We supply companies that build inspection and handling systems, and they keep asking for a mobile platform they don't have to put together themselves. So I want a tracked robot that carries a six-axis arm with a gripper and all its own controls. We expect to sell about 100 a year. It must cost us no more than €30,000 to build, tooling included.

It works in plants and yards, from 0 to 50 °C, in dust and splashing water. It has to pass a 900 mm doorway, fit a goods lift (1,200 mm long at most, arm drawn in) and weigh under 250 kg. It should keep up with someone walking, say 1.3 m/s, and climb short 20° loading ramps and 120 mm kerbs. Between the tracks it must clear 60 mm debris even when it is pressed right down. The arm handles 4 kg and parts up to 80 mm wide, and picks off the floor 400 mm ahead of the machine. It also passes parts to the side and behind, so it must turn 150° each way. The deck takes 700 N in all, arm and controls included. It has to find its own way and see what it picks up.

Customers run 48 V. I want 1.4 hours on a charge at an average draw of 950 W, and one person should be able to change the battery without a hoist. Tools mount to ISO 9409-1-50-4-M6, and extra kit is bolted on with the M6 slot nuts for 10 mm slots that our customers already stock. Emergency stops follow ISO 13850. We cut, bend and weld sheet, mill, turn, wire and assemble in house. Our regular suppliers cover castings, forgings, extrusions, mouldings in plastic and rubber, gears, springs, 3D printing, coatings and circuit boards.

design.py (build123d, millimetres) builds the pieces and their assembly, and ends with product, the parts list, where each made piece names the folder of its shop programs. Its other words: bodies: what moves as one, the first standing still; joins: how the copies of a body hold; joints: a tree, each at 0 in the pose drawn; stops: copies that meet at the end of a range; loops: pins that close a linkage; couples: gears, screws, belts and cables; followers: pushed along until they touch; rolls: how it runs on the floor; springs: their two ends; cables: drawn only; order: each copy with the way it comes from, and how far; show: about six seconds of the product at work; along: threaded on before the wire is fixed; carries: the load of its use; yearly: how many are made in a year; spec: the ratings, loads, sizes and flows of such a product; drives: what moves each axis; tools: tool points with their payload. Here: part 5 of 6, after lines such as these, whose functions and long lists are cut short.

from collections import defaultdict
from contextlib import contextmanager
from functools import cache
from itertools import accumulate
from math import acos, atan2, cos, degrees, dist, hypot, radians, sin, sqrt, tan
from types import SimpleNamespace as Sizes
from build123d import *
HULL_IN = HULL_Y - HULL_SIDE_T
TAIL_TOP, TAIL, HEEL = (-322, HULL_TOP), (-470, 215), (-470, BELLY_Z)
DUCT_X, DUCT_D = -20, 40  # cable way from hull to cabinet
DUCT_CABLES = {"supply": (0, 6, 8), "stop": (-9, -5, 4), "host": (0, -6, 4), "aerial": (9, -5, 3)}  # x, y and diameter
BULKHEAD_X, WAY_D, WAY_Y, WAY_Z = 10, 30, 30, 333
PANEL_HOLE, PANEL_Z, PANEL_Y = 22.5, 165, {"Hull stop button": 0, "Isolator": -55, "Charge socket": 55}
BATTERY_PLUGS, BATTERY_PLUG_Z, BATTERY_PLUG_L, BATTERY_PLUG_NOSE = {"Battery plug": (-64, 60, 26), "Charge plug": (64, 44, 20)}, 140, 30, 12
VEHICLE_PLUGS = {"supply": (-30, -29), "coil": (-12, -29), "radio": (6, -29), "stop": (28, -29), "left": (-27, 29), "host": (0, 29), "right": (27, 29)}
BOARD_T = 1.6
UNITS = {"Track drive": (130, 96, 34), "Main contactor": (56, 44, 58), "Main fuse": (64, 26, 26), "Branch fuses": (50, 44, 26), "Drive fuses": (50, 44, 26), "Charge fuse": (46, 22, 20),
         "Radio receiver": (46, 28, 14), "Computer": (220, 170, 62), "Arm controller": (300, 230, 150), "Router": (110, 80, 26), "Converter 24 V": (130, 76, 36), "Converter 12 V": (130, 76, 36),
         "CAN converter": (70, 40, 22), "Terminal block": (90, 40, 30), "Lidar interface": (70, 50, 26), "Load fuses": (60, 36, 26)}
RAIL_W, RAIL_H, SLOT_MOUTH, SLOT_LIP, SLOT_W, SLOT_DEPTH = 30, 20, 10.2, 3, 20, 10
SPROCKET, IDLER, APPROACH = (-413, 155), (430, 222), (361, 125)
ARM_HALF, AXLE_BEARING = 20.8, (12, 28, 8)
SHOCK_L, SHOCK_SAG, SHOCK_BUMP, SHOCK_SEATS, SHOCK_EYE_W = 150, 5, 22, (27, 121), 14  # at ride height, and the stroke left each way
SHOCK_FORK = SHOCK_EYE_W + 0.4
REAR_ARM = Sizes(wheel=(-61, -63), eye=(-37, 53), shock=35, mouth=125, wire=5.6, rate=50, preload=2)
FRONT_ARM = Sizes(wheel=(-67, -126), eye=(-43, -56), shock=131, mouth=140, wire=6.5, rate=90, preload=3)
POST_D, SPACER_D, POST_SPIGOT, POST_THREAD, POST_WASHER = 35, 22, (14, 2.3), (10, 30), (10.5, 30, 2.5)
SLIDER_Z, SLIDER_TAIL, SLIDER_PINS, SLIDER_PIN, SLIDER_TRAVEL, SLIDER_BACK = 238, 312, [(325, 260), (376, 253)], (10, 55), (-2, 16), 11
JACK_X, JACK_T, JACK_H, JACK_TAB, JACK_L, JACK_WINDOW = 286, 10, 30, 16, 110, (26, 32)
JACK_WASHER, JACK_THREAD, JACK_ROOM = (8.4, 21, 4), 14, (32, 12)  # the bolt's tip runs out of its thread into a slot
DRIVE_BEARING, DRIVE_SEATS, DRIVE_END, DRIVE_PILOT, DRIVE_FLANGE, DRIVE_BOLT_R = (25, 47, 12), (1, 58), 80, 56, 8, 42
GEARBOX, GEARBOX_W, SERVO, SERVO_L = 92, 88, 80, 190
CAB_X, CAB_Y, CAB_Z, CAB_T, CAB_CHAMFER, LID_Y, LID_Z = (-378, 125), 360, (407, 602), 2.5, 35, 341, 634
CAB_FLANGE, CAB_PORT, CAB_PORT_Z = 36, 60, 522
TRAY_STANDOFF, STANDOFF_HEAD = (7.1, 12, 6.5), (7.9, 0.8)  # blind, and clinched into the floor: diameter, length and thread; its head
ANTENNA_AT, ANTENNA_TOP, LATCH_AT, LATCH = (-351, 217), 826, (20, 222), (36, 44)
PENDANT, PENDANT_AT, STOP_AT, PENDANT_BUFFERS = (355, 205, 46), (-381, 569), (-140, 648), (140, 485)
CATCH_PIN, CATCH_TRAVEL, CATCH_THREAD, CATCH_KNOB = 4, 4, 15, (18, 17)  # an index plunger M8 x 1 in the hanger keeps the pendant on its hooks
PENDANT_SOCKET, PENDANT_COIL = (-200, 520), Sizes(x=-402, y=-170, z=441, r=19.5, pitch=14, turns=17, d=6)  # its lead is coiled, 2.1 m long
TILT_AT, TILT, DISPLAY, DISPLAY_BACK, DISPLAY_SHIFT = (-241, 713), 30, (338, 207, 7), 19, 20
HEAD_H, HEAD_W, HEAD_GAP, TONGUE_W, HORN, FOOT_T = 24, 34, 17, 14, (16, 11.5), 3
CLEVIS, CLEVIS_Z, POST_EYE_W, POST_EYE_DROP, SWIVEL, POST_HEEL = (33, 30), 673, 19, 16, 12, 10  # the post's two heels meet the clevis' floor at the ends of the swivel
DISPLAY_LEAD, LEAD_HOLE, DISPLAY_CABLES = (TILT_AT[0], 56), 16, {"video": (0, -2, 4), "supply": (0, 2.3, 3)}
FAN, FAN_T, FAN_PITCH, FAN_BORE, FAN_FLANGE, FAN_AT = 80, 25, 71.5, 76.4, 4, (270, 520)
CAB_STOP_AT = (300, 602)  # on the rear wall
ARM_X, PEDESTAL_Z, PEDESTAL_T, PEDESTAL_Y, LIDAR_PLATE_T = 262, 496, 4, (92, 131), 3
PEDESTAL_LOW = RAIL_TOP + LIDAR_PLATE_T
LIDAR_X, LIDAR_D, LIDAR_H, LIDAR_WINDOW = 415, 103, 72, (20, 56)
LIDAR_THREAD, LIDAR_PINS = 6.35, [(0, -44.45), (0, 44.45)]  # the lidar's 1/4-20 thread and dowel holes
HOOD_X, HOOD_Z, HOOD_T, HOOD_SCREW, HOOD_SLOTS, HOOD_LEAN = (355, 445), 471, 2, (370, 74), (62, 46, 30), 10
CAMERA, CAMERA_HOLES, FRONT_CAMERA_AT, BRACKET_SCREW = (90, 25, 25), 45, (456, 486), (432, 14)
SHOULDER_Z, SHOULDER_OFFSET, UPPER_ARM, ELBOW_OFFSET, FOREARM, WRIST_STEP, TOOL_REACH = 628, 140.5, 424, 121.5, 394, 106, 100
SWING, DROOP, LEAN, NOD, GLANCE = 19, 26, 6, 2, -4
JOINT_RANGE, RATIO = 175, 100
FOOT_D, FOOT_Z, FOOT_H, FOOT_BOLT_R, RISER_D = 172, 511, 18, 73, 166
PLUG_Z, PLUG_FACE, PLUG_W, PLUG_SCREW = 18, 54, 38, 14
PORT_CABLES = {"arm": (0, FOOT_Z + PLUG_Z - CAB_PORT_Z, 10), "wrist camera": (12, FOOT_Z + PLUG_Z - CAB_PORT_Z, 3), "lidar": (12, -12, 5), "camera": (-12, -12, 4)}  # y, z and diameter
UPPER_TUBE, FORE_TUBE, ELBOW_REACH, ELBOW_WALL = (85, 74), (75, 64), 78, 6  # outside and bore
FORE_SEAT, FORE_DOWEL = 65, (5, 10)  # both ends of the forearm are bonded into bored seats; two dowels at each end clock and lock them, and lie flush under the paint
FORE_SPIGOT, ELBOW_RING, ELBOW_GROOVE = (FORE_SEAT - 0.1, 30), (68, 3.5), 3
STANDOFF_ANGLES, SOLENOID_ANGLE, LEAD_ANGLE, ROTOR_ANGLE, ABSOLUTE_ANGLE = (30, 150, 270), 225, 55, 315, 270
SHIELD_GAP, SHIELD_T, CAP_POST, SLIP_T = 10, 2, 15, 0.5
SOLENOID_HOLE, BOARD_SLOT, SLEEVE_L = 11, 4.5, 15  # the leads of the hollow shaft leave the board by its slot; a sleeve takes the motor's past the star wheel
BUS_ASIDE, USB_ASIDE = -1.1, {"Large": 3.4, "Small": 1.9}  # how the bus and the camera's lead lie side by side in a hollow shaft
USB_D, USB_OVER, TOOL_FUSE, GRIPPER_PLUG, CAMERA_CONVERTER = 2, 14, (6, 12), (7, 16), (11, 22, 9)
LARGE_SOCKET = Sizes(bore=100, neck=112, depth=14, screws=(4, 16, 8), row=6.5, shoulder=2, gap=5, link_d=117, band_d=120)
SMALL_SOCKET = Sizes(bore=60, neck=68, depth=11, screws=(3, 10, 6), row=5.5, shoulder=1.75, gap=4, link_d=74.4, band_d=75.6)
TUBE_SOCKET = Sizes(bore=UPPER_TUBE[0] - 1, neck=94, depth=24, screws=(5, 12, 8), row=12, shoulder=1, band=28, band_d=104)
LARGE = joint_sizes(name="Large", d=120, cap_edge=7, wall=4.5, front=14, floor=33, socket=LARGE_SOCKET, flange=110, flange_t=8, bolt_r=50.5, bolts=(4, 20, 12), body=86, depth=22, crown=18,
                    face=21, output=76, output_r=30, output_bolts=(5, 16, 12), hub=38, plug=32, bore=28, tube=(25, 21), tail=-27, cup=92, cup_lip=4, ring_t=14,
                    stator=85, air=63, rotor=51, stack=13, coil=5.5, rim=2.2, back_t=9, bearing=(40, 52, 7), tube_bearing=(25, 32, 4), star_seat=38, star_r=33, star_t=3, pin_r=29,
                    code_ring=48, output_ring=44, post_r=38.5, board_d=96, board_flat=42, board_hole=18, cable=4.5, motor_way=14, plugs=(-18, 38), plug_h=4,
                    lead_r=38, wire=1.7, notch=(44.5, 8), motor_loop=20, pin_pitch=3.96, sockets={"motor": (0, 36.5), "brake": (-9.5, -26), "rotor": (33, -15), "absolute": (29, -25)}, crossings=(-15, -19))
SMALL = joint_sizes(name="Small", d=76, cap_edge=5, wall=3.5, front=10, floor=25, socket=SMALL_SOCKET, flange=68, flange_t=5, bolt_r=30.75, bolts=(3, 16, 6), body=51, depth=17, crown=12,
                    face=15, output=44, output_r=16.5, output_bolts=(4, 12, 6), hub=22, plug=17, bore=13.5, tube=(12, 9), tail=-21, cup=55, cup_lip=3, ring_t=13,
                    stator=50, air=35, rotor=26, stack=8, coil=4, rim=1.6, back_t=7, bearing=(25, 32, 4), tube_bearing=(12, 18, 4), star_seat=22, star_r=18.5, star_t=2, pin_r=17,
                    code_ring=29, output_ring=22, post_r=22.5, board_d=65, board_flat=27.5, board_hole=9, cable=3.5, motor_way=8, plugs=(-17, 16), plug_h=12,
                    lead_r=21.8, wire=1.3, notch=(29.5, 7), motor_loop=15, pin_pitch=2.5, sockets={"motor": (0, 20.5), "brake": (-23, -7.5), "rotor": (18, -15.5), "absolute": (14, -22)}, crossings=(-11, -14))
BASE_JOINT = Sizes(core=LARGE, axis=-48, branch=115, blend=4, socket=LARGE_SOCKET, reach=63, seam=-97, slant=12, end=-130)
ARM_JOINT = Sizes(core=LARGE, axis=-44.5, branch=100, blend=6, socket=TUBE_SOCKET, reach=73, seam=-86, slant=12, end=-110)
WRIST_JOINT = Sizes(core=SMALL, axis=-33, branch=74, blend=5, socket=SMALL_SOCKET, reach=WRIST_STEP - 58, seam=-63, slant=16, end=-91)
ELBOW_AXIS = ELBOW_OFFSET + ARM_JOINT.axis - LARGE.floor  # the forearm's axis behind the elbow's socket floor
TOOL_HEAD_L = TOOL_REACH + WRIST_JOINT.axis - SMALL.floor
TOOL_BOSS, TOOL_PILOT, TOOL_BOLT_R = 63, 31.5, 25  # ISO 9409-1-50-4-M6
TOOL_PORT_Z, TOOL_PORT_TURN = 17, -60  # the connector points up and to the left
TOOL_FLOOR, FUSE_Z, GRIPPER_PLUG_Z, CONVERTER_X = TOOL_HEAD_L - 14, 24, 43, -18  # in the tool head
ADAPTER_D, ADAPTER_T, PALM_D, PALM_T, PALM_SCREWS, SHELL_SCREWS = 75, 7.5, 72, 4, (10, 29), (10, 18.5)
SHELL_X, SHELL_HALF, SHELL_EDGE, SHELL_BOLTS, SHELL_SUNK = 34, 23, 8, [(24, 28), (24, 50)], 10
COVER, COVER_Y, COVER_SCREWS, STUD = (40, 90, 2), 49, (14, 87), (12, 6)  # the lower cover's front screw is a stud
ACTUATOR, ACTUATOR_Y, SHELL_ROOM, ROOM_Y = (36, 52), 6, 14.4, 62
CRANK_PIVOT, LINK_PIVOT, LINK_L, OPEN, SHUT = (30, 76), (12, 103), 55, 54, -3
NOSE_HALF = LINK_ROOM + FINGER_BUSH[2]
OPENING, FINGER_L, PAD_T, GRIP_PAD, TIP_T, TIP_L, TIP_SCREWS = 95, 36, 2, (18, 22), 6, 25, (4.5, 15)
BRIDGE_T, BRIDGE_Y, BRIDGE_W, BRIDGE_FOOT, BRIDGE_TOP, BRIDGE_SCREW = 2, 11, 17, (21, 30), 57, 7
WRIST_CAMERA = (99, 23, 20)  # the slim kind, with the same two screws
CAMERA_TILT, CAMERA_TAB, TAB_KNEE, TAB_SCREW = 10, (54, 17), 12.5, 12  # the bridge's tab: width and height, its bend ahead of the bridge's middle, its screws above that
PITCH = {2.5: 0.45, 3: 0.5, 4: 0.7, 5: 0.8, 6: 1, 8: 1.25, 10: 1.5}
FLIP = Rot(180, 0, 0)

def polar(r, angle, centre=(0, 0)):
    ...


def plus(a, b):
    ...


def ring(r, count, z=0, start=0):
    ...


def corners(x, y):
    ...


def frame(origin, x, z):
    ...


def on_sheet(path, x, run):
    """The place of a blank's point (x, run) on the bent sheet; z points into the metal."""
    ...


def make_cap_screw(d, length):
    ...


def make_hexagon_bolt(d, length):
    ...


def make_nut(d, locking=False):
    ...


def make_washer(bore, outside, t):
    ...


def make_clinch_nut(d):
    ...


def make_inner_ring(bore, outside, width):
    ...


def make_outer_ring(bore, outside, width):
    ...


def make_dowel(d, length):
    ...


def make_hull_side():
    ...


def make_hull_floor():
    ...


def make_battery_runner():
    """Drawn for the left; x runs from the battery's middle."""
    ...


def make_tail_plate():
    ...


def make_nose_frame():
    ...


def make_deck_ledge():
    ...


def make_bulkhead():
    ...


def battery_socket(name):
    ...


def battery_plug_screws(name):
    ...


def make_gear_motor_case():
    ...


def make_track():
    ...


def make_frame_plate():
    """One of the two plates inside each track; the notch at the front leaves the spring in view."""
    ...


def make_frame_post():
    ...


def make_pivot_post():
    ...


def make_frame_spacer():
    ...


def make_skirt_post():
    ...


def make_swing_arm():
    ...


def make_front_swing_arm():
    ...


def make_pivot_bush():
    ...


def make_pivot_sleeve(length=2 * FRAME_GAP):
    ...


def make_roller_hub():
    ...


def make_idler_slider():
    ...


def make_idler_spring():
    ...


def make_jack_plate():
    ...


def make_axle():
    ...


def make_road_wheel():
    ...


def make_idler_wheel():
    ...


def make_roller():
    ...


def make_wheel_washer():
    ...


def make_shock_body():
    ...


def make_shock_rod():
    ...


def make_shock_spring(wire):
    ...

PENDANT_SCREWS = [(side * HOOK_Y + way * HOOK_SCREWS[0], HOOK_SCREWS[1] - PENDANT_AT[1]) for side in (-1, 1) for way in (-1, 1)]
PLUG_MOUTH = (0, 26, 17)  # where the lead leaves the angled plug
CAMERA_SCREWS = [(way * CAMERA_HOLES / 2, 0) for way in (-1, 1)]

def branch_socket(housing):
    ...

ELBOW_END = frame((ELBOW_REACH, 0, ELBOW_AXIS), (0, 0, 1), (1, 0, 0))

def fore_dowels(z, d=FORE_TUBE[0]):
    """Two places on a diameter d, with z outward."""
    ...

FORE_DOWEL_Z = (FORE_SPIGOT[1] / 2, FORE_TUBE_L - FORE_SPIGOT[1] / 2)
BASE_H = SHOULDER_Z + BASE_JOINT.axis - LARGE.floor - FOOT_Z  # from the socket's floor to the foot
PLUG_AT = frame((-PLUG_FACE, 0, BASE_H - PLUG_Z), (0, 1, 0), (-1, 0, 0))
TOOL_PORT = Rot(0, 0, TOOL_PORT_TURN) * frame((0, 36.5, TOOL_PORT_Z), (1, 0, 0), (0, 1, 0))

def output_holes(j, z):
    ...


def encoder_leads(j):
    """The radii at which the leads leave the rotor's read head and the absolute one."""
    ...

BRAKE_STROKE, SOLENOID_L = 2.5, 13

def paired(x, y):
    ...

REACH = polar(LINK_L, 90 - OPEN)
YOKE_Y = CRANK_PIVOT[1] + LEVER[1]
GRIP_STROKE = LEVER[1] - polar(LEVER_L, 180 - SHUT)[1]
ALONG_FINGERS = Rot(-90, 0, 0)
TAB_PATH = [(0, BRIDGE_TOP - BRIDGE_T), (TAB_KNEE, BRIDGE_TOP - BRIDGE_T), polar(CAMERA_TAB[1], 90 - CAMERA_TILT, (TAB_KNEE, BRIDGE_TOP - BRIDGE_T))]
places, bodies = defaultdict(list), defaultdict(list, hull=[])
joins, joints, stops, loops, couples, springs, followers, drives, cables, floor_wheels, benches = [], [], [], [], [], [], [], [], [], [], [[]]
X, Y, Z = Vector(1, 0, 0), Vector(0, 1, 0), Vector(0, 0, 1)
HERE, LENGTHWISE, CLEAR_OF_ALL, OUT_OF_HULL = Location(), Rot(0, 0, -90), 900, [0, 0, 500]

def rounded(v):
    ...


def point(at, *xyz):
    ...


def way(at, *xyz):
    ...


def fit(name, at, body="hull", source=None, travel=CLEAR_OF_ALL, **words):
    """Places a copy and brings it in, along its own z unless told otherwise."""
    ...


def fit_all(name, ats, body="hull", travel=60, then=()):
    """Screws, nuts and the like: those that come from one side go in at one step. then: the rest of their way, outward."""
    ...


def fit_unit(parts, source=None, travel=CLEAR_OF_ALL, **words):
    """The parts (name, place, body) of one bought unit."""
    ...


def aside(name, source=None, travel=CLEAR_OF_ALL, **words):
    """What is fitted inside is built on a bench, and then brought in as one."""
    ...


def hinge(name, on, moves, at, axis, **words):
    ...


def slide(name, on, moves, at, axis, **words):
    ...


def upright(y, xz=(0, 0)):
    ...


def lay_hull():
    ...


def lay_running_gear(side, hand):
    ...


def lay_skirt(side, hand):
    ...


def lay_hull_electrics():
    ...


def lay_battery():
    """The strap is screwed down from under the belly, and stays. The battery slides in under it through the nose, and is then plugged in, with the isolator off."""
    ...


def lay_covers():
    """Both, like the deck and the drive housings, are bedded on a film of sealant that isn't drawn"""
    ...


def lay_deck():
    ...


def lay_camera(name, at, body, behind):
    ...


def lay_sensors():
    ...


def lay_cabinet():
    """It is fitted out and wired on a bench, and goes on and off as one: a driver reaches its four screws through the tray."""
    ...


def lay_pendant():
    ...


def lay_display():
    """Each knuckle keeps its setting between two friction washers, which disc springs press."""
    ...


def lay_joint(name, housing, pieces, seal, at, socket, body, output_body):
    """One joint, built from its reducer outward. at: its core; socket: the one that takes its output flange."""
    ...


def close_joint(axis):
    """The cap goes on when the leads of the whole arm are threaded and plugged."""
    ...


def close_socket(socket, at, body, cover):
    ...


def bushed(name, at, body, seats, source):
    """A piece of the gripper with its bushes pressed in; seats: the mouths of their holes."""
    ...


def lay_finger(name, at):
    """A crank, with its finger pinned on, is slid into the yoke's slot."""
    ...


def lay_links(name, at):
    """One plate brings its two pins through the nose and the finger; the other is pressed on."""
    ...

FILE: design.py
def lay_gripper(flange):
    hand, base = "hand", flange * Pos(0, 0, ADAPTER_T + PALM_T)
    flat = base * Rot(90, 0, 0)
    other, up, nose = flat * Rot(0, 180, 0), way(base, 0, 1, 0), [Pos(*p, NOSE_HALF) for p in paired(*LINK_PIVOT)]
    with aside("gripper adapter", way(flange)):
        adapter = fit("Gripper adapter", flange, hand)
        joins.append([fit("Dowel pin 6x14", flange * Pos(0, TOOL_BOLT_R, -7), hand), adapter, "press"])
    fit_all("Countersunk screw M6x16, thread lock", [flange * p for p in ring(TOOL_BOLT_R, 4, ADAPTER_T, 45)], hand)
    with aside("gripper", way(flange)):
        bushed("Gripper shell", flat, hand, nose, None)
        fit_all("Dowel pin 5x30", [flat * Pos(*p, 15) * FLIP for p in paired(*CRANK_PIVOT)], hand)  # shut in between the shells
        with aside("gripper linkage", up):
            case, rod = fit_unit([("Gripper actuator", flat, hand), ("Gripper actuator rod", flat, "yoke")])
            fit("Gripper yoke", flat * Pos(0, YOKE_Y), "yoke", way(flange))
            slide("gripper", hand, "yoke", point(flat, 0, YOKE_Y, 0), way(flange, 0, 0, -1), range=[0, round(GRIP_STROKE - 0.02, 2)], holds_by=[case, rod])
            for name, at in (("left", flat), ("right", other)):
                lay_finger(name, at)
        bushed("Gripper shell", other, hand, nose, up)
        fit_all("Cap screw M4x25", [at * Pos(*p, SHELL_HALF - SHELL_SUNK) for at in (flat, other) for p in SHELL_BOLTS], hand)
        for name, at in (("left", flat), ("right", other)):
            lay_links(name, at)
            fit("Gripper cover", at * Pos(0, 0, SHELL_HALF), hand)
        *screws, stud = [at * Pos(0, y, SHELL_HALF + COVER[2]) for at in (other, flat) for y in COVER_SCREWS]
        fit_all("Button screw M4x8, thread lock", screws, hand)
        fit("Cover stud, thread lock", stud, hand)
        palm = flange * Pos(0, 0, ADAPTER_T)
        fit("Gripper palm", palm, hand, way(flange, 0, 0, -1))
        fit_all("Countersunk screw M4x12", [palm * Pos(*p) * FLIP for p in corners(*SHELL_SCREWS)], hand)
    fit_all("Cap screw M4x10, thread lock", [base * Pos(*p) for p in corners(*PALM_SCREWS)], hand, 250)
    bridge = base * frame((0, 0, BRIDGE_Y), Z, Y)
    camera = bridge * Rot(0, 0, -90) * on_sheet(TAB_PATH, 0, TAB_KNEE + TAB_SCREW) * Rot(0, 180, 0)
    with aside("wrist camera", up):
        fit("Camera bridge", bridge, hand)
        lay_camera("Wrist depth camera", camera, hand, BRIDGE_T)
    fit_all("Button screw M3x8, thread lock", [base * frame((k * (SHELL_X + BRIDGE_T), y, BRIDGE_Y), Z, X * k) for k in (-1, 1) for y in (-BRIDGE_SCREW, BRIDGE_SCREW)], hand)
    drives.append({"joint": "gripper", "by": [case, rod], "rated": 1000, "peak": 1200, "speed": 35})  # 180 N at each pad less friction; the screw locks itself
    return camera, point(flat, 0, LINK_PIVOT[1] + REACH[1] + FINGER_L - GRIP_PAD[1] / 2, 0)


def lay_arm():
    plane = Pos(ARM_X, 0, SHOULDER_Z) * Rot(0, 0, SWING)
    upper, fore = Vector(cos(radians(DROOP)), 0, -sin(radians(DROOP))), Vector(sin(radians(LEAN)), 0, cos(radians(LEAN)))
    shoulder = Y * (-SHOULDER_OFFSET - ARM_JOINT.axis)
    up, ahead = Z.rotate(Axis.Y, -NOD), X.rotate(Axis.Z, GLANCE).rotate(Axis.Y, -NOD)
    wrist = upper * UPPER_ARM + fore * FOREARM + Y * (ELBOW_OFFSET - SHOULDER_OFFSET)
    j1, j2, j3 = (plane * frame(*f) for f in ((Z * BASE_JOINT.axis, -Y, -Z), (shoulder, upper, Y), (shoulder + upper * UPPER_ARM, -upper, Y)))
    j4, j5, j6 = (plane * frame(centre - z * WRIST_JOINT.axis, x, z) for centre, x, z in ((wrist, -fore, Y), (wrist + Y * WRIST_STEP, -Y, up), (wrist + (Y + up) * WRIST_STEP, -up, ahead)))
    elbow = plane * frame(shoulder + upper * UPPER_ARM + Y * LARGE.floor, fore, Y)
    head = j6 * Pos(0, 0, SMALL.floor) * Rot(0, 0, 90)
    s1, s2, s3 = j1 * branch_socket(BASE_JOINT), j2 * branch_socket(ARM_JOINT), j3 * branch_socket(ARM_JOINT)
    s4, s5, s6 = (at * branch_socket(WRIST_JOINT) for at in (j4, j5, j6))
    big, small, axes = ("Arm joint housing", "Arm joint cap"), ("Wrist housing", "Wrist cap"), []

    def module(name, housing, pieces, seal, at, socket, body, output_body, source):
        with aside(name, source):
            axes.append(lay_joint(name, housing, pieces, seal, at, socket, body, output_body))

    fit("Base connector", BASE_PLACE * PLUG_AT)
    fit_all("Cap screw M4x12", [BASE_PLACE * PLUG_AT * Pos(x, 0, 4) for x in (-PLUG_SCREW, PLUG_SCREW)], travel=200)
    with aside("arm", Z):
        module("J1", BASE_JOINT, ("Base joint housing", "Base joint cap"), "Large seal", j1, BASE_PLACE, "shoulder", "hull", None)
        module("J2", ARM_JOINT, big, "Large seal", j2, s1, "upper arm", "shoulder", way(s1, 0, 0, -1))
        close_socket(LARGE_SOCKET, s1, "shoulder", "Large band")
        fit("Upper arm tube", s2 * FLIP, "upper arm")
        close_socket(TUBE_SOCKET, s2, "upper arm", "Tube band")
        module("J3", ARM_JOINT, big, "Elbow seal", j3, elbow, "upper arm", "forearm", way(s3))
        close_socket(TUBE_SOCKET, s3, "upper arm", "Tube band")
        with aside("forearm", way(elbow)):
            casting, root = fit("Elbow", elbow, "forearm"), elbow * ELBOW_END
            fit("Elbow ring", root * Pos(0, 0, ELBOW_GROOVE / 2), "forearm", in_place="opened")
            link = fit("Forearm tube", root * Pos(0, 0, ELBOW_GROOVE), "forearm")
            joins.extend([end, link, "glue"] for end in (casting, fit("Forearm end", s4, "forearm")))
            dowels = [root * at * FLIP for z in FORE_DOWEL_Z for at in fore_dowels(ELBOW_GROOVE + z, FORE_TUBE[0] - 0.2)]
            joins.extend([fit("Forearm dowel", at, "forearm", way(at * FLIP), 30), link, "press"] for at in dowels)
            fit("Small seal", s4, "forearm", in_place="opened")
        close_socket(LARGE_SOCKET, elbow, "forearm", "Large band")
        module("J4", WRIST_JOINT, small, "Small seal", j4, s5, "forearm", "wrist 1", way(s4))
        close_socket(SMALL_SOCKET, s4, "forearm", "Small band")
        module("J5", WRIST_JOINT, small, "Small seal", j5, s6, "wrist 1", "wrist 2", way(s5))
        close_socket(SMALL_SOCKET, s5, "wrist 1", "Small band")
        module("J6", WRIST_JOINT, small, "Tool seal", j6, head, "wrist 2", "hand", way(s6))
        close_socket(SMALL_SOCKET, s6, "wrist 2", "Small band")
        with aside("tool head", way(head)):
            shell = fit("Tool head", head, "hand")
            joins.append([fit("Camera converter", head * Pos(CONVERTER_X, 0, TOOL_FLOOR) * FLIP, "hand"), shell, "glue"])
            fit("Tool connector", head * TOOL_PORT, "hand")
        close_socket(SMALL_SOCKET, head, "hand", "Small band")
        fit("Tool fuse", head * Pos(BUS_ASIDE, 0, FUSE_Z), "hand")
        fit("Gripper plug", head * Pos(BUS_ASIDE, 0, GRIPPER_PLUG_Z), "hand")
        for axis in axes:
            close_joint(axis)
    close_socket(LARGE_SOCKET, BASE_PLACE, "hull", "Base band")
    flange = head * Pos(0, 0, TOOL_HEAD_L)
    # Each range is 175 to both sides of the arm's zero, which is upright and facing forward. There are no hard stops: the controller's limits
    # spare the cables. The shoulder passes through the cabinet's bay; the controller raises the upper arm before it swings over the cabinet
    chain, posed = ("hull", "shoulder", "upper arm", "forearm", "wrist 1", "wrist 2", "hand"), (SWING, 90 + DROOP, LEAN - 90 - DROOP, -LEAN - NOD, GLANCE, 0)
    for axis, on, moves, angle in zip(axes, chain, chain[1:], posed):
        large, heading = axis.housing.core is LARGE, Z if axis.name == "J1" else way(axis.at)
        hinge(axis.name, on, moves, axis.at.position, heading, range=[-JOINT_RANGE - angle, JOINT_RANGE - angle])
        hinge(f"{axis.name} rotor", axis.body, f"{axis.name} rotor", axis.at.position, heading)
        slide(f"{axis.name} brake", axis.body, f"{axis.name} brake", axis.brake_at.position, way(axis.at), range=[0, BRAKE_STROKE], holds_by=axis.brake)
        stops.extend({"joint": f"{axis.name} brake", "at": end, "between": axis.brake} for end in (0, BRAKE_STROKE))
        couples.append({"follows": f"{axis.name} rotor", "drive": axis.name, "ratio": -RATIO if axis.body == on else RATIO, "between": axis.gears, "unit": True})
        drives.append({"joint": axis.name, "by": axis.motor, "rated": 87 if large else 10, "peak": 200 if large else 34, "speed": 150 if large else 180, "brake": True})
    camera, between_pads = lay_gripper(flange)
    return Sizes(axes=axes, elbow=elbow, head=head, flange=flange, camera=camera, between_pads=between_pads)


BULKHEAD = frame((BULKHEAD_X, 0, 0), -Y, -X)
BASE_PLACE = frame((ARM_X, 0, FOOT_Z + BASE_H), X, -Z)
FAN_PLACE = frame((CAB_X[0] + CAB_T, *FAN_AT), Y, X)
SOCKET_PLACE = frame((CAB_X[0], *PENDANT_SOCKET), Y, -X)
CAB_STOP_PLACE = frame((CAB_X[0], *CAB_STOP_AT), Y, -X)
PENDANT_PLACE = frame((PENDANT_AT[0], 0, PENDANT_AT[1]), -Y, -X)
CLEVIS_PLACE = frame((TILT_AT[0], 0, CLEVIS_Z), -Y, -X)
DISPLAY_PLACE = upright(0, TILT_AT) * Rot(0, 0, TILT) * Pos(0, HEAD_H, 0) * Rot(-90, 0, 0)
HANDS = ((-1, "right"), (1, "left"))
lay_hull()
for side, hand in HANDS:
    lay_running_gear(side, hand)
lay_hull_electrics()
for side, hand in HANDS:
    lay_skirt(side, hand)
lay_deck()
lay_sensors()
ARM = lay_arm()
lay_cabinet()
lay_display()
lay_pendant()
lay_battery()
lay_covers()


# ---------------------------------------------------------------- harness
def cable(d, *corners, finish="black rubber"):
    """Straight runs between corners, each a point of the hull or (body, point); it bends at 3.2 diameters."""
    corners = [(c[0], Vector(c[1])) if isinstance(c[0], str) else ("hull", Vector(c)) for c in corners]
    runs = [b - a for (_, a), (_, b) in zip(corners, corners[1:])]
    through = [(*corners[0], runs[0])]
    for (body, at), before, after in zip(corners[1:], runs, runs[1:]):
        setback = 3.2 * d * tan(radians(before.get_angle(after)) / 2)
        through += [(body, at - before.normalized() * setback, before), (body, at + after.normalized() * setback, after)]
    through.append((*corners[-1], runs[-1]))
    cables.append({"d": d, "finish": finish, "through": [[body, rounded(at), rounded(heading.normalized())] for body, at, heading in through]})


def terminal(name, x=0, y=0, k=0):
    """A point on the lid of a boxed unit."""
    return tuple(point(places[name][k], x, y, UNITS[name][2]))


def off_wall(at, x):
    """A terminal of the bulkhead, and the corner that lies behind it."""
    return [at, (x, *at[1:])]


def off_tray(at, z):
    return [at, (*at[:2], z)]


def antenna_foot(side):
    return (ANTENNA_AT[0], side * ANTENNA_AT[1], LID_Z - 12)


def in_port(name, x):
    y, z, _ = PORT_CABLES[name]
    return (x, y, CAB_PORT_Z + z)


def in_duct(name, z):
    x, y, _ = DUCT_CABLES[name]
    return (DUCT_X + x, y, z)


def lay_hull_cables():
    red, panel = "#b02020 plastic", TAIL[0] + 34
    board = lambda x, y: tuple(point(places["Vehicle board"][0], x, y, BOARD_T))

    def from_battery(name, k, behind):
        """Out of a plug's side, along the battery and through the bulkhead; k parts two leads. Ahead of the bulkhead they are free, so that the plug parks beside the battery's way."""
        side = 1 if BATTERY_PLUGS[name][0] > 0 else -1
        x, y, z = point(places[name][0], side * BATTERY_PLUGS[name][1] / 2, 5 * k, BATTERY_PLUG_L / 2)
        lane, turn_x, way_y = side * (HULL_IN - 30 + 5 * k), BULKHEAD_X + 55 - 5 * k, side * (WAY_Y - 4.5 * k)
        return [(x, y, z), (x, lane, z), (turn_x, lane, WAY_Z), (turn_x, way_y, WAY_Z), (behind, way_y, WAY_Z)]

    cable(7.4, *from_battery("Battery plug", -1, -110), *off_wall(terminal("Main fuse", 20), -110)[::-1], finish=red)
    cable(7.4, *off_wall(terminal("Main fuse", -20), -70), (-380, PANEL_Y["Isolator"], PANEL_Z - 5), (panel, PANEL_Y["Isolator"], PANEL_Z - 5), finish=red)
    cable(7.4, (panel, PANEL_Y["Isolator"], PANEL_Z + 5), (-380, PANEL_Y["Isolator"], PANEL_Z + 5), *off_wall(terminal("Main contactor", 20, 12), -200)[::-1], finish=red)
    cable(7.4, *from_battery("Battery plug", 1, -135), *off_wall(terminal("Main contactor", 20, -12), -135)[::-1])
    cable(6, *from_battery("Charge plug", 0, -120), *off_wall(terminal("Charge fuse", -14), -120)[::-1])
    cable(6, *off_wall(terminal("Charge fuse", 14), -240), (-380, PANEL_Y["Charge socket"], PANEL_Z), (panel, PANEL_Y["Charge socket"], PANEL_Z))
    cable(4, (panel, 0, PANEL_Z), (-400, 0, PANEL_Z), *off_wall(board(*VEHICLE_PLUGS["stop"]), -180)[::-1])
    cable(9, *off_wall(terminal("Main contactor", 6, -12), -90), *off_wall(terminal("Branch fuses", -18, -12), -90)[::-1])
    cable(4, *off_wall(terminal("Branch fuses", -18, 12), -62), *off_wall(board(*VEHICLE_PLUGS["supply"]), -62)[::-1])
    cable(3, *off_wall(terminal("Main contactor", -4, 16), -66), *off_wall(board(*VEHICLE_PLUGS["coil"]), -66)[::-1])
    cable(3, *off_wall(terminal("Radio receiver", -8), -30), *off_wall(board(*VEHICLE_PLUGS["radio"]), -30)[::-1])
    for y, finish in ((12, red), (-12, "black rubber")):
        cable(7.4, *off_wall(terminal("Main contactor", -20, y), -80), *off_wall(terminal("Drive fuses", 18, y), -80)[::-1], finish=finish)
    for k, side in enumerate((1, -1)):
        motor = lambda z: (SPROCKET[0] + GEARBOX / 2 + SERVO_L, side * (HULL_IN - GEARBOX_W / 2), SPROCKET[1] + z)
        cable(11, *off_wall(terminal("Drive fuses", -16, -12 * side), -75 - 85 * k), *off_wall(terminal("Track drive", -59, -30 * side, k), -75 - 85 * k)[::-1])
        cable(8, *off_wall(terminal("Track drive", -59, 20 * side, k), -100), *off_wall(motor(-14), -100)[::-1], finish="#e07a1c plastic")
        cable(5, *off_wall(terminal("Track drive", 59, 20 * side, k), -140), *off_wall(motor(16), -140)[::-1], finish="#2a7a3a plastic")
        cable(4, *off_wall(terminal("Track drive", 59, -30 * side, k), -50), *off_wall(board(*VEHICLE_PLUGS["left" if side > 0 else "right"]), -50)[::-1])
    rising = lambda name, low, high: [in_duct(name, low), in_duct(name, high)]
    cable(DUCT_CABLES["supply"][2], *off_wall(terminal("Branch fuses", 18), -76), (-76, 6, 322), *rising("supply", 322, 490), *off_tray(terminal("Terminal block"), 490)[::-1])
    cable(DUCT_CABLES["stop"][2], (panel, 5, PANEL_Z), (-400, 5, PANEL_Z), (-200, -5, 335), *rising("stop", 335, 596), *off_tray(terminal("Arm controller", 130, 108), 596)[::-1])
    cable(DUCT_CABLES["host"][2], *off_wall(board(*VEHICLE_PLUGS["host"]), DUCT_X), *rising("host", 335, 520), *off_tray(terminal("CAN converter", -20), 520)[::-1])
    cable(DUCT_CABLES["aerial"][2], *off_wall(terminal("Radio receiver", 14), -40), (-40, -14, 305), *rising("aerial", 345, 584), *off_tray(antenna_foot(-1), 584)[::-1])


def lay_pendant_lead():
    c, mouth = PENDANT_COIL, point(SOCKET_PLACE, *PLUG_MOUTH)
    coil = [((c.x + c.r * cos(a), c.y + c.pitch * a / radians(360), c.z - c.r * sin(a)), (-c.r * sin(a), c.pitch / radians(360), -c.r * cos(a))) for a in (radians(90 * k) for k in range(4 * c.turns + 2))]
    x, y, z = coil[-1][0]
    through = [("hull", mouth, -Z), *[("hull", *p) for p in coil], ("hull", (x - c.r, y + 32, z + 4), Y), ("pendant", (x - 4, y + 70, PENDANT_AT[1] - PENDANT[1] / 2), Z)]
    cables.append({"d": c.d, "finish": "black rubber", "through": [[body, rounded(at), rounded(Vector(heading).normalized())] for body, at, heading in through]})
    cable(c.d, point(SOCKET_PLACE, 0, 0, -34), (places["Arm controller"][0].position.X - UNITS["Arm controller"][0] / 2, *PENDANT_SOCKET))

def lay_cabinet_cables():
    for d, a, b, z in ((7, ("Terminal block", 30), ("Arm controller", 95, 70), 604), (5, ("Terminal block", -30), ("Converter 24 V", 59), 480), (5, ("Converter 24 V", -59), ("Converter 12 V", -59), 480),
                       (7, ("Converter 12 V", 59, -16), ("Load fuses", -22, 8), 495), (5, ("Load fuses", 22, 8), ("Computer", 104, -66), 505), (4, ("Load fuses", 22, -8), ("Router", -49, -28), 530),
                       (5, ("Computer", 104, 38), ("Router", -49), 505),
                       (4, ("Computer", 104, -40), ("CAN converter", 20), 500), (5, ("Router", 49, -28), ("Arm controller", 143, 100), 607),
                       (4, ("Load fuses", -22, -8), ("Lidar interface", -22, -14), 470), (5, ("Lidar interface", 22, -14), ("Router", 49, 10), 540)):
        cable(d, *off_tray(terminal(*a), z), *off_tray(terminal(*b), z)[::-1])
    cable(3, *off_tray(terminal("Router", -49, 30), 584), *off_tray(antenna_foot(1), 584)[::-1])
    wall, plug = places["Arm controller"][0].position.Y + UNITS["Arm controller"][1] / 2, point(BASE_PLACE * PLUG_AT, 0, 0, 40)
    cable(PORT_CABLES["arm"][2], (-5, wall, plug[2]), in_port("arm", -5), plug)
    cable(PORT_CABLES["wrist camera"][2], *off_tray(terminal("Computer", 104, 10), plug[2]), in_port("wrist camera", 50), in_port("wrist camera", CAB_X[1] + 10), (plug[0], 6.5, plug[2]))
    fan_lead = point(FAN_PLACE, -FAN / 2, 0, FAN_T / 2)
    fan_way = terminal("Load fuses", 10, 8)
    cable(2.5, *off_tray(fan_way, FAN_AT[1]), (fan_lead[0], fan_way[1], FAN_AT[1]), fan_lead)
    relays = terminal("Arm controller", -60, 100)
    cable(4, point(CAB_STOP_PLACE, 0, 0, -34), (relays[0], *CAB_STOP_AT), *off_tray(relays, CAB_STOP_AT[1])[::-1])
    for (_, y, d), source, z in zip(DISPLAY_CABLES.values(), (("Computer", -104, -60), ("Load fuses", 10, -8)), (560, 545)):
        y += DISPLAY_LEAD[1]
        cable(d, *off_tray(terminal(*source), z), (DISPLAY_LEAD[0], y, z), (DISPLAY_LEAD[0], y, TILT_AT[1]), ("display", point(DISPLAY_PLACE, 0, y, 4.5)))
    low, on_hood, outside, beside = PEDESTAL_LOW + 10, HOOD_Z + 2.5, CAB_X[1] + 20, -CAMERA[0] / 2 - 15
    through_port = lambda name: [in_port(name, 95), in_port(name, outside), (outside, PORT_CABLES[name][0], low)]
    cable(PORT_CABLES["lidar"][2], *off_tray(terminal("Lidar interface", 22, 14), in_port("lidar", 0)[2]), *through_port("lidar"), (LIDAR_X - LIDAR_D / 2, 0, low))
    cable(PORT_CABLES["camera"][2], *off_tray(terminal("Computer", 104, 70), 545), (20, 100, 545), *through_port("camera"), (HOOD_X[0] - 20, -35, low), (HOOD_X[0] - 20, beside, on_hood),
          (HOOD_X[1] - 15, beside, on_hood), *[(FRONT_CAMERA_AT[0] + CAMERA[2] / 2, y, FRONT_CAMERA_AT[1]) for y in (beside, -CAMERA[0] / 2)])


def lay_joint_leads(axis):
    """Each lead comes round or through the board, and goes down into its socket from the cap's side."""
    j, on = axis.housing.core, lambda xy, z: (axis.body, point(axis.at, *xy, z))

    def loop(crossing, socket, high):
        return [on(crossing, j.board_face - high), on(socket, j.board_face - high), on(socket, j.board_face)]

    for k, finish in enumerate(("#b02020 plastic", "black rubber", "#2c4f8a plastic")):
        sleeve, notch = (polar(0.6 * j.wire, 120 * k + 60, polar(r, LEAD_ANGLE)) for r in (j.lead_r, j.notch[0]))
        cable(j.wire, on(sleeve, j.stack_low - j.coil), on(sleeve, j.wall_top - SLEEVE_L - 2), on(notch, j.board_z + 2.5),
              *loop(notch, plus(j.sockets["motor"], ((1 - k) * j.pin_pitch, 0)), j.motor_loop), finish=finish)
    coil = polar(j.pin_r, SOLENOID_ANGLE)
    cable(1.6, on(coil, j.shield_low - SOLENOID_L), *loop(coil, j.sockets["brake"], 13.5))
    for name, r, angle, start, corner, y in zip(("rotor", "absolute"), encoder_leads(j), (ROTOR_ANGLE, ABSOLUTE_ANGLE), (j.shield_top, j.shield_low - 2), (j.shield_low - 5, j.shield_low - 7), j.crossings):
        head, edge = polar(r, angle), (j.board_flat + 1.5, y)
        cable(1.5, on(head, start), on(head, corner), on(edge, corner), *loop(edge, j.sockets[name], 11.5))


def lay_arm_cables():
    """The bus leads are threaded with their contacts crimped on, and these are then pushed into the plugs."""
    def on(axis, *xyz, body=None):
        return (body or axis.body, point(axis.at, *xyz))

    def by_tube(axis, y=BUS_ASIDE):
        """From the board, through its middle, into the hollow shaft."""
        j = axis.housing.core
        return [on(axis, x, y, j.board_face - j.plug_h) for x in (j.plugs[0], 0)]

    def by_branch(axis, y=BUS_ASIDE):
        """From the board, past the motor, to the middle of the branch."""
        j = axis.housing.core
        return [*[on(axis, x, y, j.board_face - j.plug_h) for x in (j.plugs[1], j.lane)], on(axis, j.lane, y, axis.housing.axis + y)]

    def past(axis):
        """The camera's lead passes a joint by: out of the hollow shaft, over the board, and on to the branch."""
        j, y = axis.housing.core, USB_ASIDE[axis.housing.core.name]
        return [*[on(axis, x, y, j.board_face - USB_OVER) for x in (0, j.lane)], on(axis, j.lane, y, axis.housing.axis - y)]

    j1, j2, j3, j4, j5, j6 = ARM.axes
    inlet, port, in_head = BASE_PLACE * PLUG_AT, ARM.head * TOOL_PORT, lambda *xyz: ("hand", point(ARM.head, *xyz))
    for d, y, finish in ((3.2, 0.6, "#b02020 plastic"), (3.2, -2.8, "black rubber"), (2.2, -5.7, "#2a7a3a plastic")):  # plus, minus and CAN
        cable(d, point(inlet, 0, y, 0), point(inlet, 0, y, -PLUG_FACE), *by_tube(j1, y)[::-1], finish=finish)
        cable(d, *by_branch(j1, y), *by_tube(j2, y)[::-1], finish=finish)
        cable(d, *by_branch(j2, y), *by_branch(j3, y)[::-1], finish=finish)
    cable(SMALL.cable, *by_tube(j3), ("forearm", point(ARM.elbow, 0, 0, ELBOW_AXIS)), *by_branch(j4)[::-1])
    cable(SMALL.cable, *by_tube(j4), *by_branch(j5)[::-1])
    cable(SMALL.cable, *by_tube(j5), *by_branch(j6)[::-1])
    cable(SMALL.cable, *by_tube(j6), in_head(BUS_ASIDE, 0, FUSE_Z - TOOL_FUSE[1] / 2))
    cable(SMALL.cable, in_head(BUS_ASIDE, 0, FUSE_Z + TOOL_FUSE[1] / 2), in_head(BUS_ASIDE, 0, GRIPPER_PLUG_Z - GRIPPER_PLUG[1] / 2))
    cable(SMALL.cable, *[in_head(BUS_ASIDE, 0, z) for z in (GRIPPER_PLUG_Z + GRIPPER_PLUG[1] / 2, TOOL_HEAD_L + ADAPTER_T + PALM_T + ACTUATOR_Y)])
    cable(1.6, in_head(BUS_ASIDE - TOOL_FUSE[0] / 2, 0, FUSE_Z), in_head(CONVERTER_X + CAMERA_CONVERTER[0] / 2, 0, FUSE_Z))
    cable(1.6, in_head(CONVERTER_X + 3, CAMERA_CONVERTER[1] / 2, FUSE_Z), in_head(CONVERTER_X + 3, 18, FUSE_Z), *[("hand", point(port, -2, 0, z)) for z in (-15, -7)])
    cable(USB_D, point(inlet, 0, USB_ASIDE["Large"], 0), point(inlet, 0, USB_ASIDE["Large"], -PLUG_FACE), *past(j1), *past(j2), *past(j3)[::-1], ("forearm", point(ARM.elbow, 4, 4, ELBOW_AXIS - 4)),
          *past(j4)[::-1], *past(j5)[::-1], *past(j6)[::-1], in_head(USB_ASIDE["Small"], 0, TOOL_PORT_Z - 1), ("hand", point(port, USB_ASIDE["Small"], 0, -7)))
    camera_end = lambda out: point(ARM.camera, WRIST_CAMERA[0] / 2 + out, 0, 8)
    cable(3, *[("hand", p) for p in (point(port, 0, 0, 7), point(port, 0, 0, 24), camera_end(14), camera_end(0))])
    for axis in ARM.axes:
        lay_joint_leads(axis)


lay_hull_cables()
lay_cabinet_cables()
lay_pendant_lead()
lay_arm_cables()


# ---------------------------------------------------------------- the product
BLACK, WHITE, ORANGE = "#1d1d1f paint", "#f2f2f2 paint", "#e07a1c paint"
DARK, ANODISED, SILVER, ZINC, BLACK_PLASTIC = "#262628 paint", "#242426 anodised", "aluminium", "zinc steel", "#1f1f21 plastic"
STEEL, ALUMINIUM, SHEET_ALUMINIUM, CAST, NYLON, RUBBER = "mild steel S235", "aluminium 6061-T6", "aluminium 5052-H32", "aluminium A356", "PA12", "rubber EPDM"
MADE = [(STEEL, BLACK, ["Hull floor", "Hull side", "Bulkhead", "Tail plate", "Nose frame", "Deck ledge", "Nose plate", "Tail cover", "Lidar plate", "Display foot",
                        "Battery runner", "Pendant hanger"]),
        (STEEL, WHITE, ["Deck", "Right skirt", "Left skirt", "Pedestal", "Pedestal web", "Lidar hood"]),
        (STEEL, ZINC, ["Jack plate", "Wheel washer", "Battery strap", "Large shield disc", "Small shield disc"]),
        (STEEL, "blackened steel", ["Sprocket washer"]),
        ("structural steel S355", BLACK, ["Frame plate"]),
        ("structural steel S355", ZINC, ["Large star wheel", "Small star wheel", "Gripper yoke"]),
        ("steel C45", ZINC, ["Axle", "Pivot sleeve", "Shock sleeve", "Bearing spacer"]),
        ("spring steel", ZINC, ["Idler spring"]),
        ("alloy steel 42CrMo4", "blackened steel", ["Drive shaft", "Sprocket hub", "Large rotor shaft", "Small rotor shaft"]),
        (ALUMINIUM, ANODISED, ["Frame post", "Pivot post", "Frame spacer", "Skirt post", "Roller hub", "Idler slider", "Swing arm", "Front swing arm", "Road wheel", "Idler wheel", "Roller", "Drive housing", "Sprocket",
                           "Sprocket rim", "Display clevis", "Display head", "Arm base", "Tool head", "Gripper adapter", "Gripper shell", "Fingertip", "Finger crank", "Finger link"]),
        (ALUMINIUM, "#4a4a4c anodised", ["Handle"]),
        (ALUMINIUM, SILVER, ["Gripper palm", "Finger", "Forearm end", *[f"{size} {part}" for size in ("Large", "Small") for part in ("motor carrier", "output flange", "cable tube")]]),
        (ALUMINIUM, ORANGE, ["Upper arm tube", "Forearm tube"]),
        (ALUMINIUM, WHITE, ["Arm riser"]),
        ("aluminium 6063-T6", SILVER, ["Deck rail", "Lid rail", "Lid stiffener"]),
        (SHEET_ALUMINIUM, BLACK, ["Cabinet tub", "Cabinet plinth", "Cabinet front", "Bay wall", "Bay floor", "Cabinet back"]),
        (SHEET_ALUMINIUM, WHITE, ["Cabinet lid"]),
        (SHEET_ALUMINIUM, SILVER, ["Cabinet tray", "Pendant hook", "Front camera bracket", "Front camera carrier", "Camera bridge", "Gripper cover"]),
        (CAST, ORANGE, ["Base joint housing", "Arm joint housing", "Wrist housing", "Elbow"]),
        (NYLON, BLACK_PLASTIC, ["Base joint cap", "Arm joint cap", "Wrist cap", "Large cap face", "Small cap face", "Rail cap", "Display post", "Battery stop"]),
        (NYLON, "#333336 plastic", ["Right grille", "Left grille", "Nameplate", "Step pad", "Fender guard"]),
        (RUBBER, "#e07a1c plastic", ["Large band", "Small band"]),
        (RUBBER, "black rubber", ["Base band", "Tube band", "Finger pad"]),
        ("rubber NBR", "black rubber", ["Large seal", "Small seal"]),
        ("rubber NBR", "#e07a1c plastic", ["Elbow seal", "Tool seal"]),
        ("foam", "black rubber", ["Large cap gasket", "Small cap gasket", "Pull gasket"]),
        ("FR4", "green", ["Vehicle board", "Large drive board", "Small drive board"])]
FOLDERS = {"Base band": "large_band", "Elbow seal": "large_seal", "Tool seal": "small_seal"}


def sold(name, material, finish, grams, threads=()):
    return {"bought": name, "material": material, "finish": finish, "grams": grams, **({"threads": list(threads)} if threads else {})}


def thread(at, d, depth, male=False, pitch=None):
    """A thread that runs down from a place."""
    return {"male": male, "d": d, "pitch": pitch or PITCH[d], "from": point(at), "to": point(at, 0, 0, -depth)}


def rings(name, what, grams):
    return {f"{name} {which} ring": sold(what, "bearing steel", "bright steel", round(share * grams, 1)) for which, share in (("inner", 0.35), ("outer", 0.65))}


def shock_parts(kind, arm, spring_grams):
    name = f"coil-over shock absorber {SHOCK_L + SHOCK_SAG} x {SHOCK_SAG + SHOCK_BUMP}, {arm.rate} N/mm, {arm.preload} mm preload"
    return {f"{kind} body": sold(name, "aluminium", DARK, 150), f"{kind} rod": sold(name, "steel", "chrome", 110), f"{kind} spring": sold(name, "spring steel", "#c8202a paint", spring_grams)}


def joint_parts(j, reducer, motor, slip, grams):
    bearing_name = lambda sizes: "thin section ball bearing %d x %d x %d" % sizes
    solenoid = "brake solenoid 48 V 2 W, spring-loaded pin, stroke 2.5"
    return {f"{j.name} reducer": sold(reducer, "alloy steel", "grey steel", grams[0]),
            f"{j.name} reducer output": sold(reducer, "bearing steel", "bright steel", grams[1], [thread(at, j.output_bolts[0], 2.2 * j.output_bolts[0]) for at in output_holes(j, j.face)]),
            f"{j.name} wave generator": sold(reducer, "alloy steel", "bright steel", grams[2]),
            f"{j.name} motor stator": sold(motor, "laminated silicon steel and copper", "copper", grams[3]),
            f"{j.name} motor rotor": sold(motor, "steel ring with neodymium magnets", "nickel", grams[4]),
            **rings(f"{j.name} rotor bearing", bearing_name(j.bearing), grams[5]),
            **rings(f"{j.name} tube bearing", bearing_name(j.tube_bearing), grams[6]),
            f"{j.name} lead sleeve": sold(f"polyamide tube {j.cable + 1:g} x {j.cable:g}, cut to {SLEEVE_L}", "plastic", "white plastic", 0.1),
            f"{j.name} tolerance ring": sold(f"tolerance ring {j.slip_seat:g} x {j.star_seat} x {j.star_t}, slips at {slip} N m", "spring steel", "bright steel", 0.5),
            f"{j.name} rotor encoder ring": sold(f"incremental magnetic encoder ring {j.code_ring}", "ferrite on steel", "dark grey plastic", grams[7]),
            f"{j.name} absolute encoder ring": sold(f"absolute magnetic encoder ring {j.output_ring}, 18 bit", "ferrite on steel", "dark grey plastic", grams[7]),
            f"{j.name} brake solenoid": sold(solenoid, "steel and copper", "nickel", 7, [thread(Pos(0, 0, SHIELD_T), 5, SHIELD_T, True)]),
            f"{j.name} brake pin": sold(solenoid, "hardened steel", "bright steel", 1.5)}


STANDARDS = {"Cap screw": "ISO4762", "Button screw": "ISO7380", "Countersunk screw": "ISO10642", "Set screw": "ISO4026", "Hexagon bolt": "ISO4017", "Clinch nut": "CLINCH", "Nut": "ISO4032", "Lock nut": "ISO10511", "Dowel pin": "ISO2338"}
GEAR_MOTOR = "brushless servo gear motor 48 V 650 W, 28 N m at its output, right-angle gearbox 15 to 1, 1024-line encoder, spring brake"
LIDAR, PENDANT_NAME = "16-line lidar 12 V 8 W, 360 x 30 deg", "teach pendant 24 V 10 W with touch screen and emergency stop button"
GRIP_DRIVE = "linear servo actuator 48 V 40 W with encoder and CAN, self-locking lead screw, 1000 N at 10 mm/s, 35 mm/s unloaded, stroke 20"
PLUNGER = "index plunger M8x1, pin 4, travel 4, no rest position"
PANEL_THREAD = [thread(HERE, 22, 14, True, 1.5)]
KINDS = {name: name.partition(",")[0].removesuffix(" zinc").rpartition(" ") for name in places}
BOUGHT = {**{name: {"bought": f"{STANDARDS[kind]} {size}", **({"finish": ZINC} if " zinc" in name else {})} for name, (kind, _, size) in KINDS.items() if kind in STANDARDS},
          "Axle nut, thread lock": {"bought": "ISO4032 M10"}, "Threaded insert": {"bought": "INSERT M3x4"}, "Elbow ring": {"bought": "ORING %gx%g" % ELBOW_RING, "finish": "black rubber"},
          "Jack washer": sold("washer DIN 7349 8.4 x 21 x 4", "steel", ZINC, 9),
          "Large washer M10": sold("washer ISO 7093 10.5 x 30 x 2.5", "steel", ZINC, 12),
          "Friction washer": sold("friction washer 18 x 6.4 x 1", "phenolic laminate", BLACK_PLASTIC, 0.3), "Thrust sleeve": sold("aluminium spacer 10 x 6.4 x 10", "aluminium", ANODISED, 1.3),
          "Thrust washer": sold("hardened washer 12.8 x 6.2 x 2", "steel", "blackened steel", 1.5),
          "Disc spring": {**sold("disc spring DIN 2093 A, 12.5 x 6.2 x 0.7, 660 N", "spring steel", "blackened steel", 0.5), "flexible": True},
          "Lidar screw, thread lock": sold("button screw 1/4-20 x 3/8", "steel", "blackened steel", 4, [thread(HERE, LIDAR_THREAD, 9.5, True, 1.27)]),
          **{f"{name} {which} ring": {"bought": size} for name, size in (("Wheel bearing", "BEARING 6001"), ("Drive bearing", "BEARING 6005")) for which in ("inner", "outer")},
          **{f"Standoff M3x{n}": sold(f"hexagon standoff M3 x {n}, male and female", "brass", "nickel", 0.2 * n, [thread(HERE, 3, 6, True), thread(Pos(0, 0, n), 3, 7)]) for n in (SHIELD_GAP, CAP_POST)},
          "Slot nut": sold("slot nut M6 for slot 10", "steel", ZINC, 18, [thread(Pos(0, 0, SLOT_LIP - 1), 6, 8)]),
          "Key": sold("parallel key DIN 6885 A 6 x 6 x 40", "steel C45", "bright steel", 11),
          "Pivot bush": sold("flanged composite bush 12 x 14 x 12, flange 20", "steel with bronze and PTFE", "bronze", 5),
          "Shaft seal": sold("radial shaft seal 35 x 47 x 7, NBR", "rubber NBR", "black rubber", 9),
          "Tray standoff": sold("self-clinching standoff M5 x 12, blind", "steel", ZINC, 2.8, [thread(Pos(0, 0, TRAY_STANDOFF[1]), 5, TRAY_STANDOFF[2])]),
          "Blanking plug": sold("blind rubber grommet 14 x 2.5 with a pull stem", "rubber EPDM", "black rubber", 1.8),
          "Track": sold("rubber track 150 x 59.6 x 38, aramid cord", "rubber NR", "#202021 plastic", 5600),
          "Track gear motor": sold(GEAR_MOTOR, "aluminium and steel", BLACK, 6400, [thread(at, 8, 16) for at in ring(DRIVE_BOLT_R, 4, start=45)]),
          "Track gear motor output": sold(GEAR_MOTOR, "alloy steel", "bright steel", 300),
          **shock_parts("Shock", REAR_ARM, 145), **shock_parts("Front shock", FRONT_ARM, 195),
          **{f"{hand} edge trim": {**sold("U edge trim band for 2.5 sheet, self-adhesive, cut to length", "rubber EPDM", "#c8202a plastic", 25), "flexible": True} for hand in ("Right", "Left")},
          "Battery": sold("lithium battery pack 48 V 36 Ah with protection board and thermistor", "steel case", "#2c4f8a paint", 17400,
                          [thread(battery_socket(name) * at, 4, 10) for name in BATTERY_PLUGS for at in battery_plug_screws(name)]),
          "Battery plug": sold("two-pole battery plug 48 V 125 A, keyed, finger-safe, with side outlet", "plastic", "#c8202a plastic", 90),
          "Charge plug": sold("two-pole plug 48 V 20 A, keyed, finger-safe, with side outlet", "plastic", BLACK_PLASTIC, 35),
          "Battery pad": sold("foam pad 50 x 50 x 4.5, self-adhesive", "EPDM foam", "black rubber", 2),
          **{f"{where} stop button": sold("emergency stop button 22 mm, two contacts", "plastic", "#c8202a plastic", 45, PANEL_THREAD) for where in ("Hull", "Cabinet")},
          "Isolator": sold("battery isolator switch 48 V 100 A, 300 A for a minute", "plastic", BLACK_PLASTIC, 60, PANEL_THREAD),
          "Charge socket": sold("charge socket 48 V 10 A, two pins, with sealing cap", "zinc", "nickel", 40, PANEL_THREAD),
          "Panel nut": sold("panel nut M22 x 1.5", "brass", "nickel", 9, [thread(Pos(0, 0, 5), 22, 5, pitch=1.5)]),
          **{f"{name} cable seal": sold(f"split rubber grommet {size} with a membrane that grips its cables", "rubber EPDM", "black rubber", grams)
             for name, size, grams in (("Deck", "40 x 3", 8), ("Floor", "60 x 2.5", 14), ("Port", "60 x 2.5", 14), ("Lid", "16 x 2.5", 2))},
          "Plinth grommet": sold("rubber grommet 40 x 3", "rubber", "black rubber", 6),
          "Bulkhead grommet": sold("rubber grommet 30 x 3", "rubber", "black rubber", 4), "Fan": sold("cabinet fan 12 V 2.2 W, frame 80, 60 m3/h", "plastic", BLACK_PLASTIC, 74),
          "Vent filter": sold("louvred vent filter for a fan of 80, IP54", "plastic", BLACK_PLASTIC, 35),
          "Lid seal": sold("foam sealing strip 10 x 3, soft, self-adhesive, cut to length", "EPDM foam", "black rubber", 10), "Pendant buffer": {"bought": "FOOT 10x3"},
          "Branch fuses": sold("fuse block 58 V with fuses of 25 A and 2 A", "plastic", BLACK_PLASTIC, 70), "Drive fuses": sold("fuse block 58 V with two slow fuses of 40 A", "plastic", BLACK_PLASTIC, 70),
          "Charge fuse": sold("fuse 58 V 15 A with blocking diode, in its holder", "plastic", BLACK_PLASTIC, 40),
          "Load fuses": sold("fuse block 32 V with five ways: 10 A, three of 2 A, and 1 A", "plastic", BLACK_PLASTIC, 75),
          "Lidar interface": sold("lidar interface box, 12 V in, fused, Ethernet out", "plastic", BLACK_PLASTIC, 110),
          "Track drive": sold("servo drive 48 V 20 A, 50 A peak, CAN", "aluminium", DARK, 550), "Main contactor": sold("two-pole DC contactor 48 V 100 A, coil 48 V", "plastic", BLACK_PLASTIC, 330),
          "Main fuse": sold("slow fuse 58 V 100 A in its holder", "plastic", BLACK_PLASTIC, 60), "Radio receiver": sold("2.4 GHz handset receiver 5 V with aerial socket", "plastic", BLACK_PLASTIC, 18),
          "Computer": sold("industrial computer 12 V 60 W, 16 GB, 256 GB", "aluminium", SILVER, 2800), "Arm controller": sold("arm controller 48 V 500 W, 800 W peak, with safety relays", "steel", DARK, 7500),
          "Router": sold("4G router 12 V 6 W", "steel", DARK, 280), "Converter 24 V": sold("DC converter 48 V to 24 V 10 A", "aluminium", SILVER, 520),
          "Converter 12 V": sold("DC converter 24 V to 12 V 20 A", "aluminium", SILVER, 520), "CAN converter": sold("USB to CAN converter 5 V", "plastic", BLACK_PLASTIC, 60),
          "Terminal block": sold("distribution terminal block 48 V with fused ways of 20 A and 10 A", "plastic", "grey plastic", 140),
          "Lid pull": sold("flush pull 36 x 44, push-in", "plastic", BLACK_PLASTIC, 8),
          "Antenna": sold("outside rod antenna on a bulkhead connector M8, 4G and 2.4 GHz", "plastic", BLACK_PLASTIC, 45, [thread(HERE, 8, 12, True)]),
          "Pendant back": sold(PENDANT_NAME, "plastic", BLACK_PLASTIC, 500, [thread(Pos(*p) * FLIP, 4, 8) for p in PENDANT_SCREWS]),
          "Pendant bumper": sold(PENDANT_NAME, "plastic", "#e2602c plastic", 700), "Pendant face": sold(PENDANT_NAME, "plastic", BLACK_PLASTIC, 450), "Pendant stop button": sold(PENDANT_NAME, "plastic", "#c8202a plastic", 30),
          "Pendant catch": sold(PLUNGER, "stainless steel", "blackened steel", 6, [thread(HERE, 8, CATCH_THREAD, True, 1)]), "Pendant catch pin": sold(PLUNGER, "stainless steel and plastic", BLACK_PLASTIC, 6),
          "Catch nut": sold("thin nut ISO 8675 M8 x 1", "stainless steel", "blackened steel", 3, [thread(Pos(0, 0, 4), 8, 4, pitch=1)]),
          "Pendant socket": sold("panel socket 22 mm with angled plug, twelve pins, IP67", "zinc", DARK, 70, PANEL_THREAD),
          "Display": sold("12.5 inch display 12 V 8 W", "aluminium", "#545558 paint", 750, [thread(FLIP, 6, 12)]),
          "Lidar base": sold(LIDAR, "aluminium", SILVER, 350, [thread(FLIP, LIDAR_THREAD, 7.1, pitch=1.27)]), "Lidar window": sold(LIDAR, "plastic", "#18241c plastic", 330), "Lidar top": sold(LIDAR, "aluminium", SILVER, 150),
          "Depth camera": sold("stereo depth camera 5 V, USB, 86 x 57 deg", "aluminium", SILVER, 72, [thread(Pos(*p) * FLIP, 3, 5) for p in CAMERA_SCREWS]),
          "Wrist depth camera": sold("stereo depth camera 5 V, USB, 65 x 40 deg", "aluminium", SILVER, 72, [thread(Pos(*p) * FLIP, 3, 5) for p in CAMERA_SCREWS]),
          "Base connector": sold("robot connector 48 V 25 A with CAN and USB, keyed", "zinc", BLACK, 90),
          "Tool connector": sold("tool connector M8, eight pins", "brass", DARK, 6, [thread(HERE, 8, 7, True)]),
          "Camera converter": sold("isolated DC converter 48 V to 5 V 1.2 A, SIP 8", "plastic", BLACK_PLASTIC, 5), "Tool fuse": sold("in-line fuse 125 V 2 A, slow, in its holder 6 x 12", "plastic", BLACK_PLASTIC, 1),
          "Forearm dowel": {"bought": "ISO2338 %dx%d" % FORE_DOWEL, "finish": ORANGE},
          "Gripper plug": sold("in-line plug and socket 48 V 2 A with CAN, keyed, 7 x 16", "plastic", BLACK_PLASTIC, 2),
          "Rotor encoder read head": sold("incremental encoder read head 3.3 V", "FR4", "green", 0.5), "Absolute encoder read head": sold("absolute encoder read head 3.3 V, SSI", "FR4", "green", 0.5),
          "Finger bush": sold("composite bush 5 x 7 x 5", "steel with bronze and PTFE", "bronze", 0.7),
          "Cover stud, thread lock": sold("knurled screw M4 x 8, head 12 x 6", "stainless steel", "bright steel", 6, [thread(HERE, 4, 8, True)]),
          "Gripper actuator": sold(GRIP_DRIVE, "aluminium", DARK, 210), "Gripper actuator rod": sold(GRIP_DRIVE, "steel", "bright steel", 18, [thread(ALONG_FINGERS * Pos(0, 0, YOKE_Y - 4), 5, 8, True)]),
          **joint_parts(LARGE, "strain wave reducer, high-torque hollow unit 25 with crossed roller bearing, 100 to 1, 87 N m", "frameless torque motor 85 x 13, 48 V, 10 A, 1.4 N m, 2600 rpm", 2.5, (900, 400, 140, 290, 120, 32, 7, 12)),
          **joint_parts(SMALL, "strain wave reducer, high-torque hollow unit 14 with crossed roller bearing, 100 to 1, 10 N m", "frameless torque motor 50 x 8, 48 V, 2.6 A, 0.25 N m, 3800 rpm", 0.4, (250, 100, 45, 70, 28, 7, 3, 4))}


def copies(name, piece):
    return [at * piece for at in places[name]]


if __name__ == "__main__":
    assembly = Compound(children=[
        *copies("Hull floor", make_hull_floor()),  # Hull floor
        *copies("Battery runner", make_battery_runner()),  # Battery runner
        *copies("Hull side", make_hull_side()),  # Hull side
        *copies("Bulkhead", make_bulkhead()),  # Bulkhead
        *copies("Clinch nut M4", make_clinch_nut(4)),  # Clinch nut M4
        *copies("Tail plate", make_tail_plate()),  # Tail plate
        *copies("Clinch nut M5", make_clinch_nut(5)),  # Clinch nut M5
        *copies("Nose frame", make_nose_frame()),  # Nose frame
        *copies("Deck ledge", make_deck_ledge()),  # Deck ledge
        *copies("Frame post", make_frame_post()),  # Frame post
        *copies("Pivot post", make_pivot_post()),  # Pivot post
        *copies("Hexagon bolt M8x75, thread lock", make_hexagon_bolt(8, 75)),  # Hexagon bolt M8x75, thread lock
        *copies("Frame plate", make_frame_plate()),  # Frame plate
        *copies("Frame spacer", make_frame_spacer()),  # Frame spacer
        *copies("Roller hub", make_roller_hub()),  # Roller hub
        *copies("Axle", make_axle()),  # Axle
        *copies("Wheel bearing inner ring", make_inner_ring(*AXLE_BEARING)),  # Wheel bearing inner ring
        *copies("Wheel bearing outer ring", make_outer_ring(*AXLE_BEARING)),  # Wheel bearing outer ring
        *copies("Idler slider", make_idler_slider()),  # Idler slider
        *copies("Dowel pin 10x55", make_dowel(*SLIDER_PIN)),  # Dowel pin 10x55
        *copies("Idler spring", make_idler_spring()),  # Idler spring
        *copies("Jack plate", make_jack_plate()),  # Jack plate
        *copies("Jack washer", make_washer(*JACK_WASHER)),  # Jack washer
        *copies("Nut M8, thread lock", make_nut(8)),  # Nut M8, thread lock
        *copies("Nut M8", make_nut(8)),  # Nut M8
        *copies("Hexagon bolt M8x110, nylon patch", make_hexagon_bolt(8, JACK_L)),  # Hexagon bolt M8x110, nylon patch
        *copies("Swing arm", make_swing_arm()),  # Swing arm
        *copies("Pivot bush", make_pivot_bush()),  # Pivot bush
        *copies("Pivot sleeve", make_pivot_sleeve()),  # Pivot sleeve
        *copies("Shock sleeve", make_pivot_sleeve(SHOCK_FORK)),  # Shock sleeve
        *copies("Shock body", make_shock_body()),  # Shock body
        *copies("Shock rod", make_shock_rod()),  # Shock rod
        *copies("Shock spring", make_shock_spring(REAR_ARM.wire)),  # Shock spring
        *copies("Front shock body", make_shock_body()),  # Front shock body
        *copies("Front shock rod", make_shock_rod()),  # Front shock rod
        *copies("Front shock spring", make_shock_spring(FRONT_ARM.wire)),  # Front shock spring
        *copies("Hexagon bolt M8x55", make_hexagon_bolt(8, 55)),  # Hexagon bolt M8x55
        *copies("Lock nut M8", make_nut(8, True)),  # Lock nut M8
        *copies("Front swing arm", make_front_swing_arm()),  # Front swing arm
        *copies("Skirt post", make_skirt_post()),  # Skirt post
        *copies("Cap screw M5x16", make_cap_screw(5, 16)),  # Cap screw M5x16
        *copies("Hexagon bolt M8x65", make_hexagon_bolt(8, 65)),  # Hexagon bolt M8x65
        *copies("Track", make_track()),  # Track
        *copies("Roller", make_roller()),  # Roller
        *copies("Idler wheel", make_idler_wheel()),  # Idler wheel
        *copies("Road wheel", make_road_wheel()),  # Road wheel
        *copies("Wheel washer", make_wheel_washer()),  # Wheel washer
        *copies("Axle nut, thread lock", make_nut(10)),  # Axle nut, thread lock
        *copies("Large washer M10", make_washer(*POST_WASHER)),  # Large washer M10
        *copies("Hexagon bolt M10x30, thread lock", make_hexagon_bolt(10, 30)),  # Hexagon bolt M10x30, thread lock
        *copies("Hexagon bolt M10x80, thread lock", make_hexagon_bolt(10, 80)),  # Hexagon bolt M10x80, thread lock
        *copies("Track gear motor", make_gear_motor_case()),  # Track gear motor
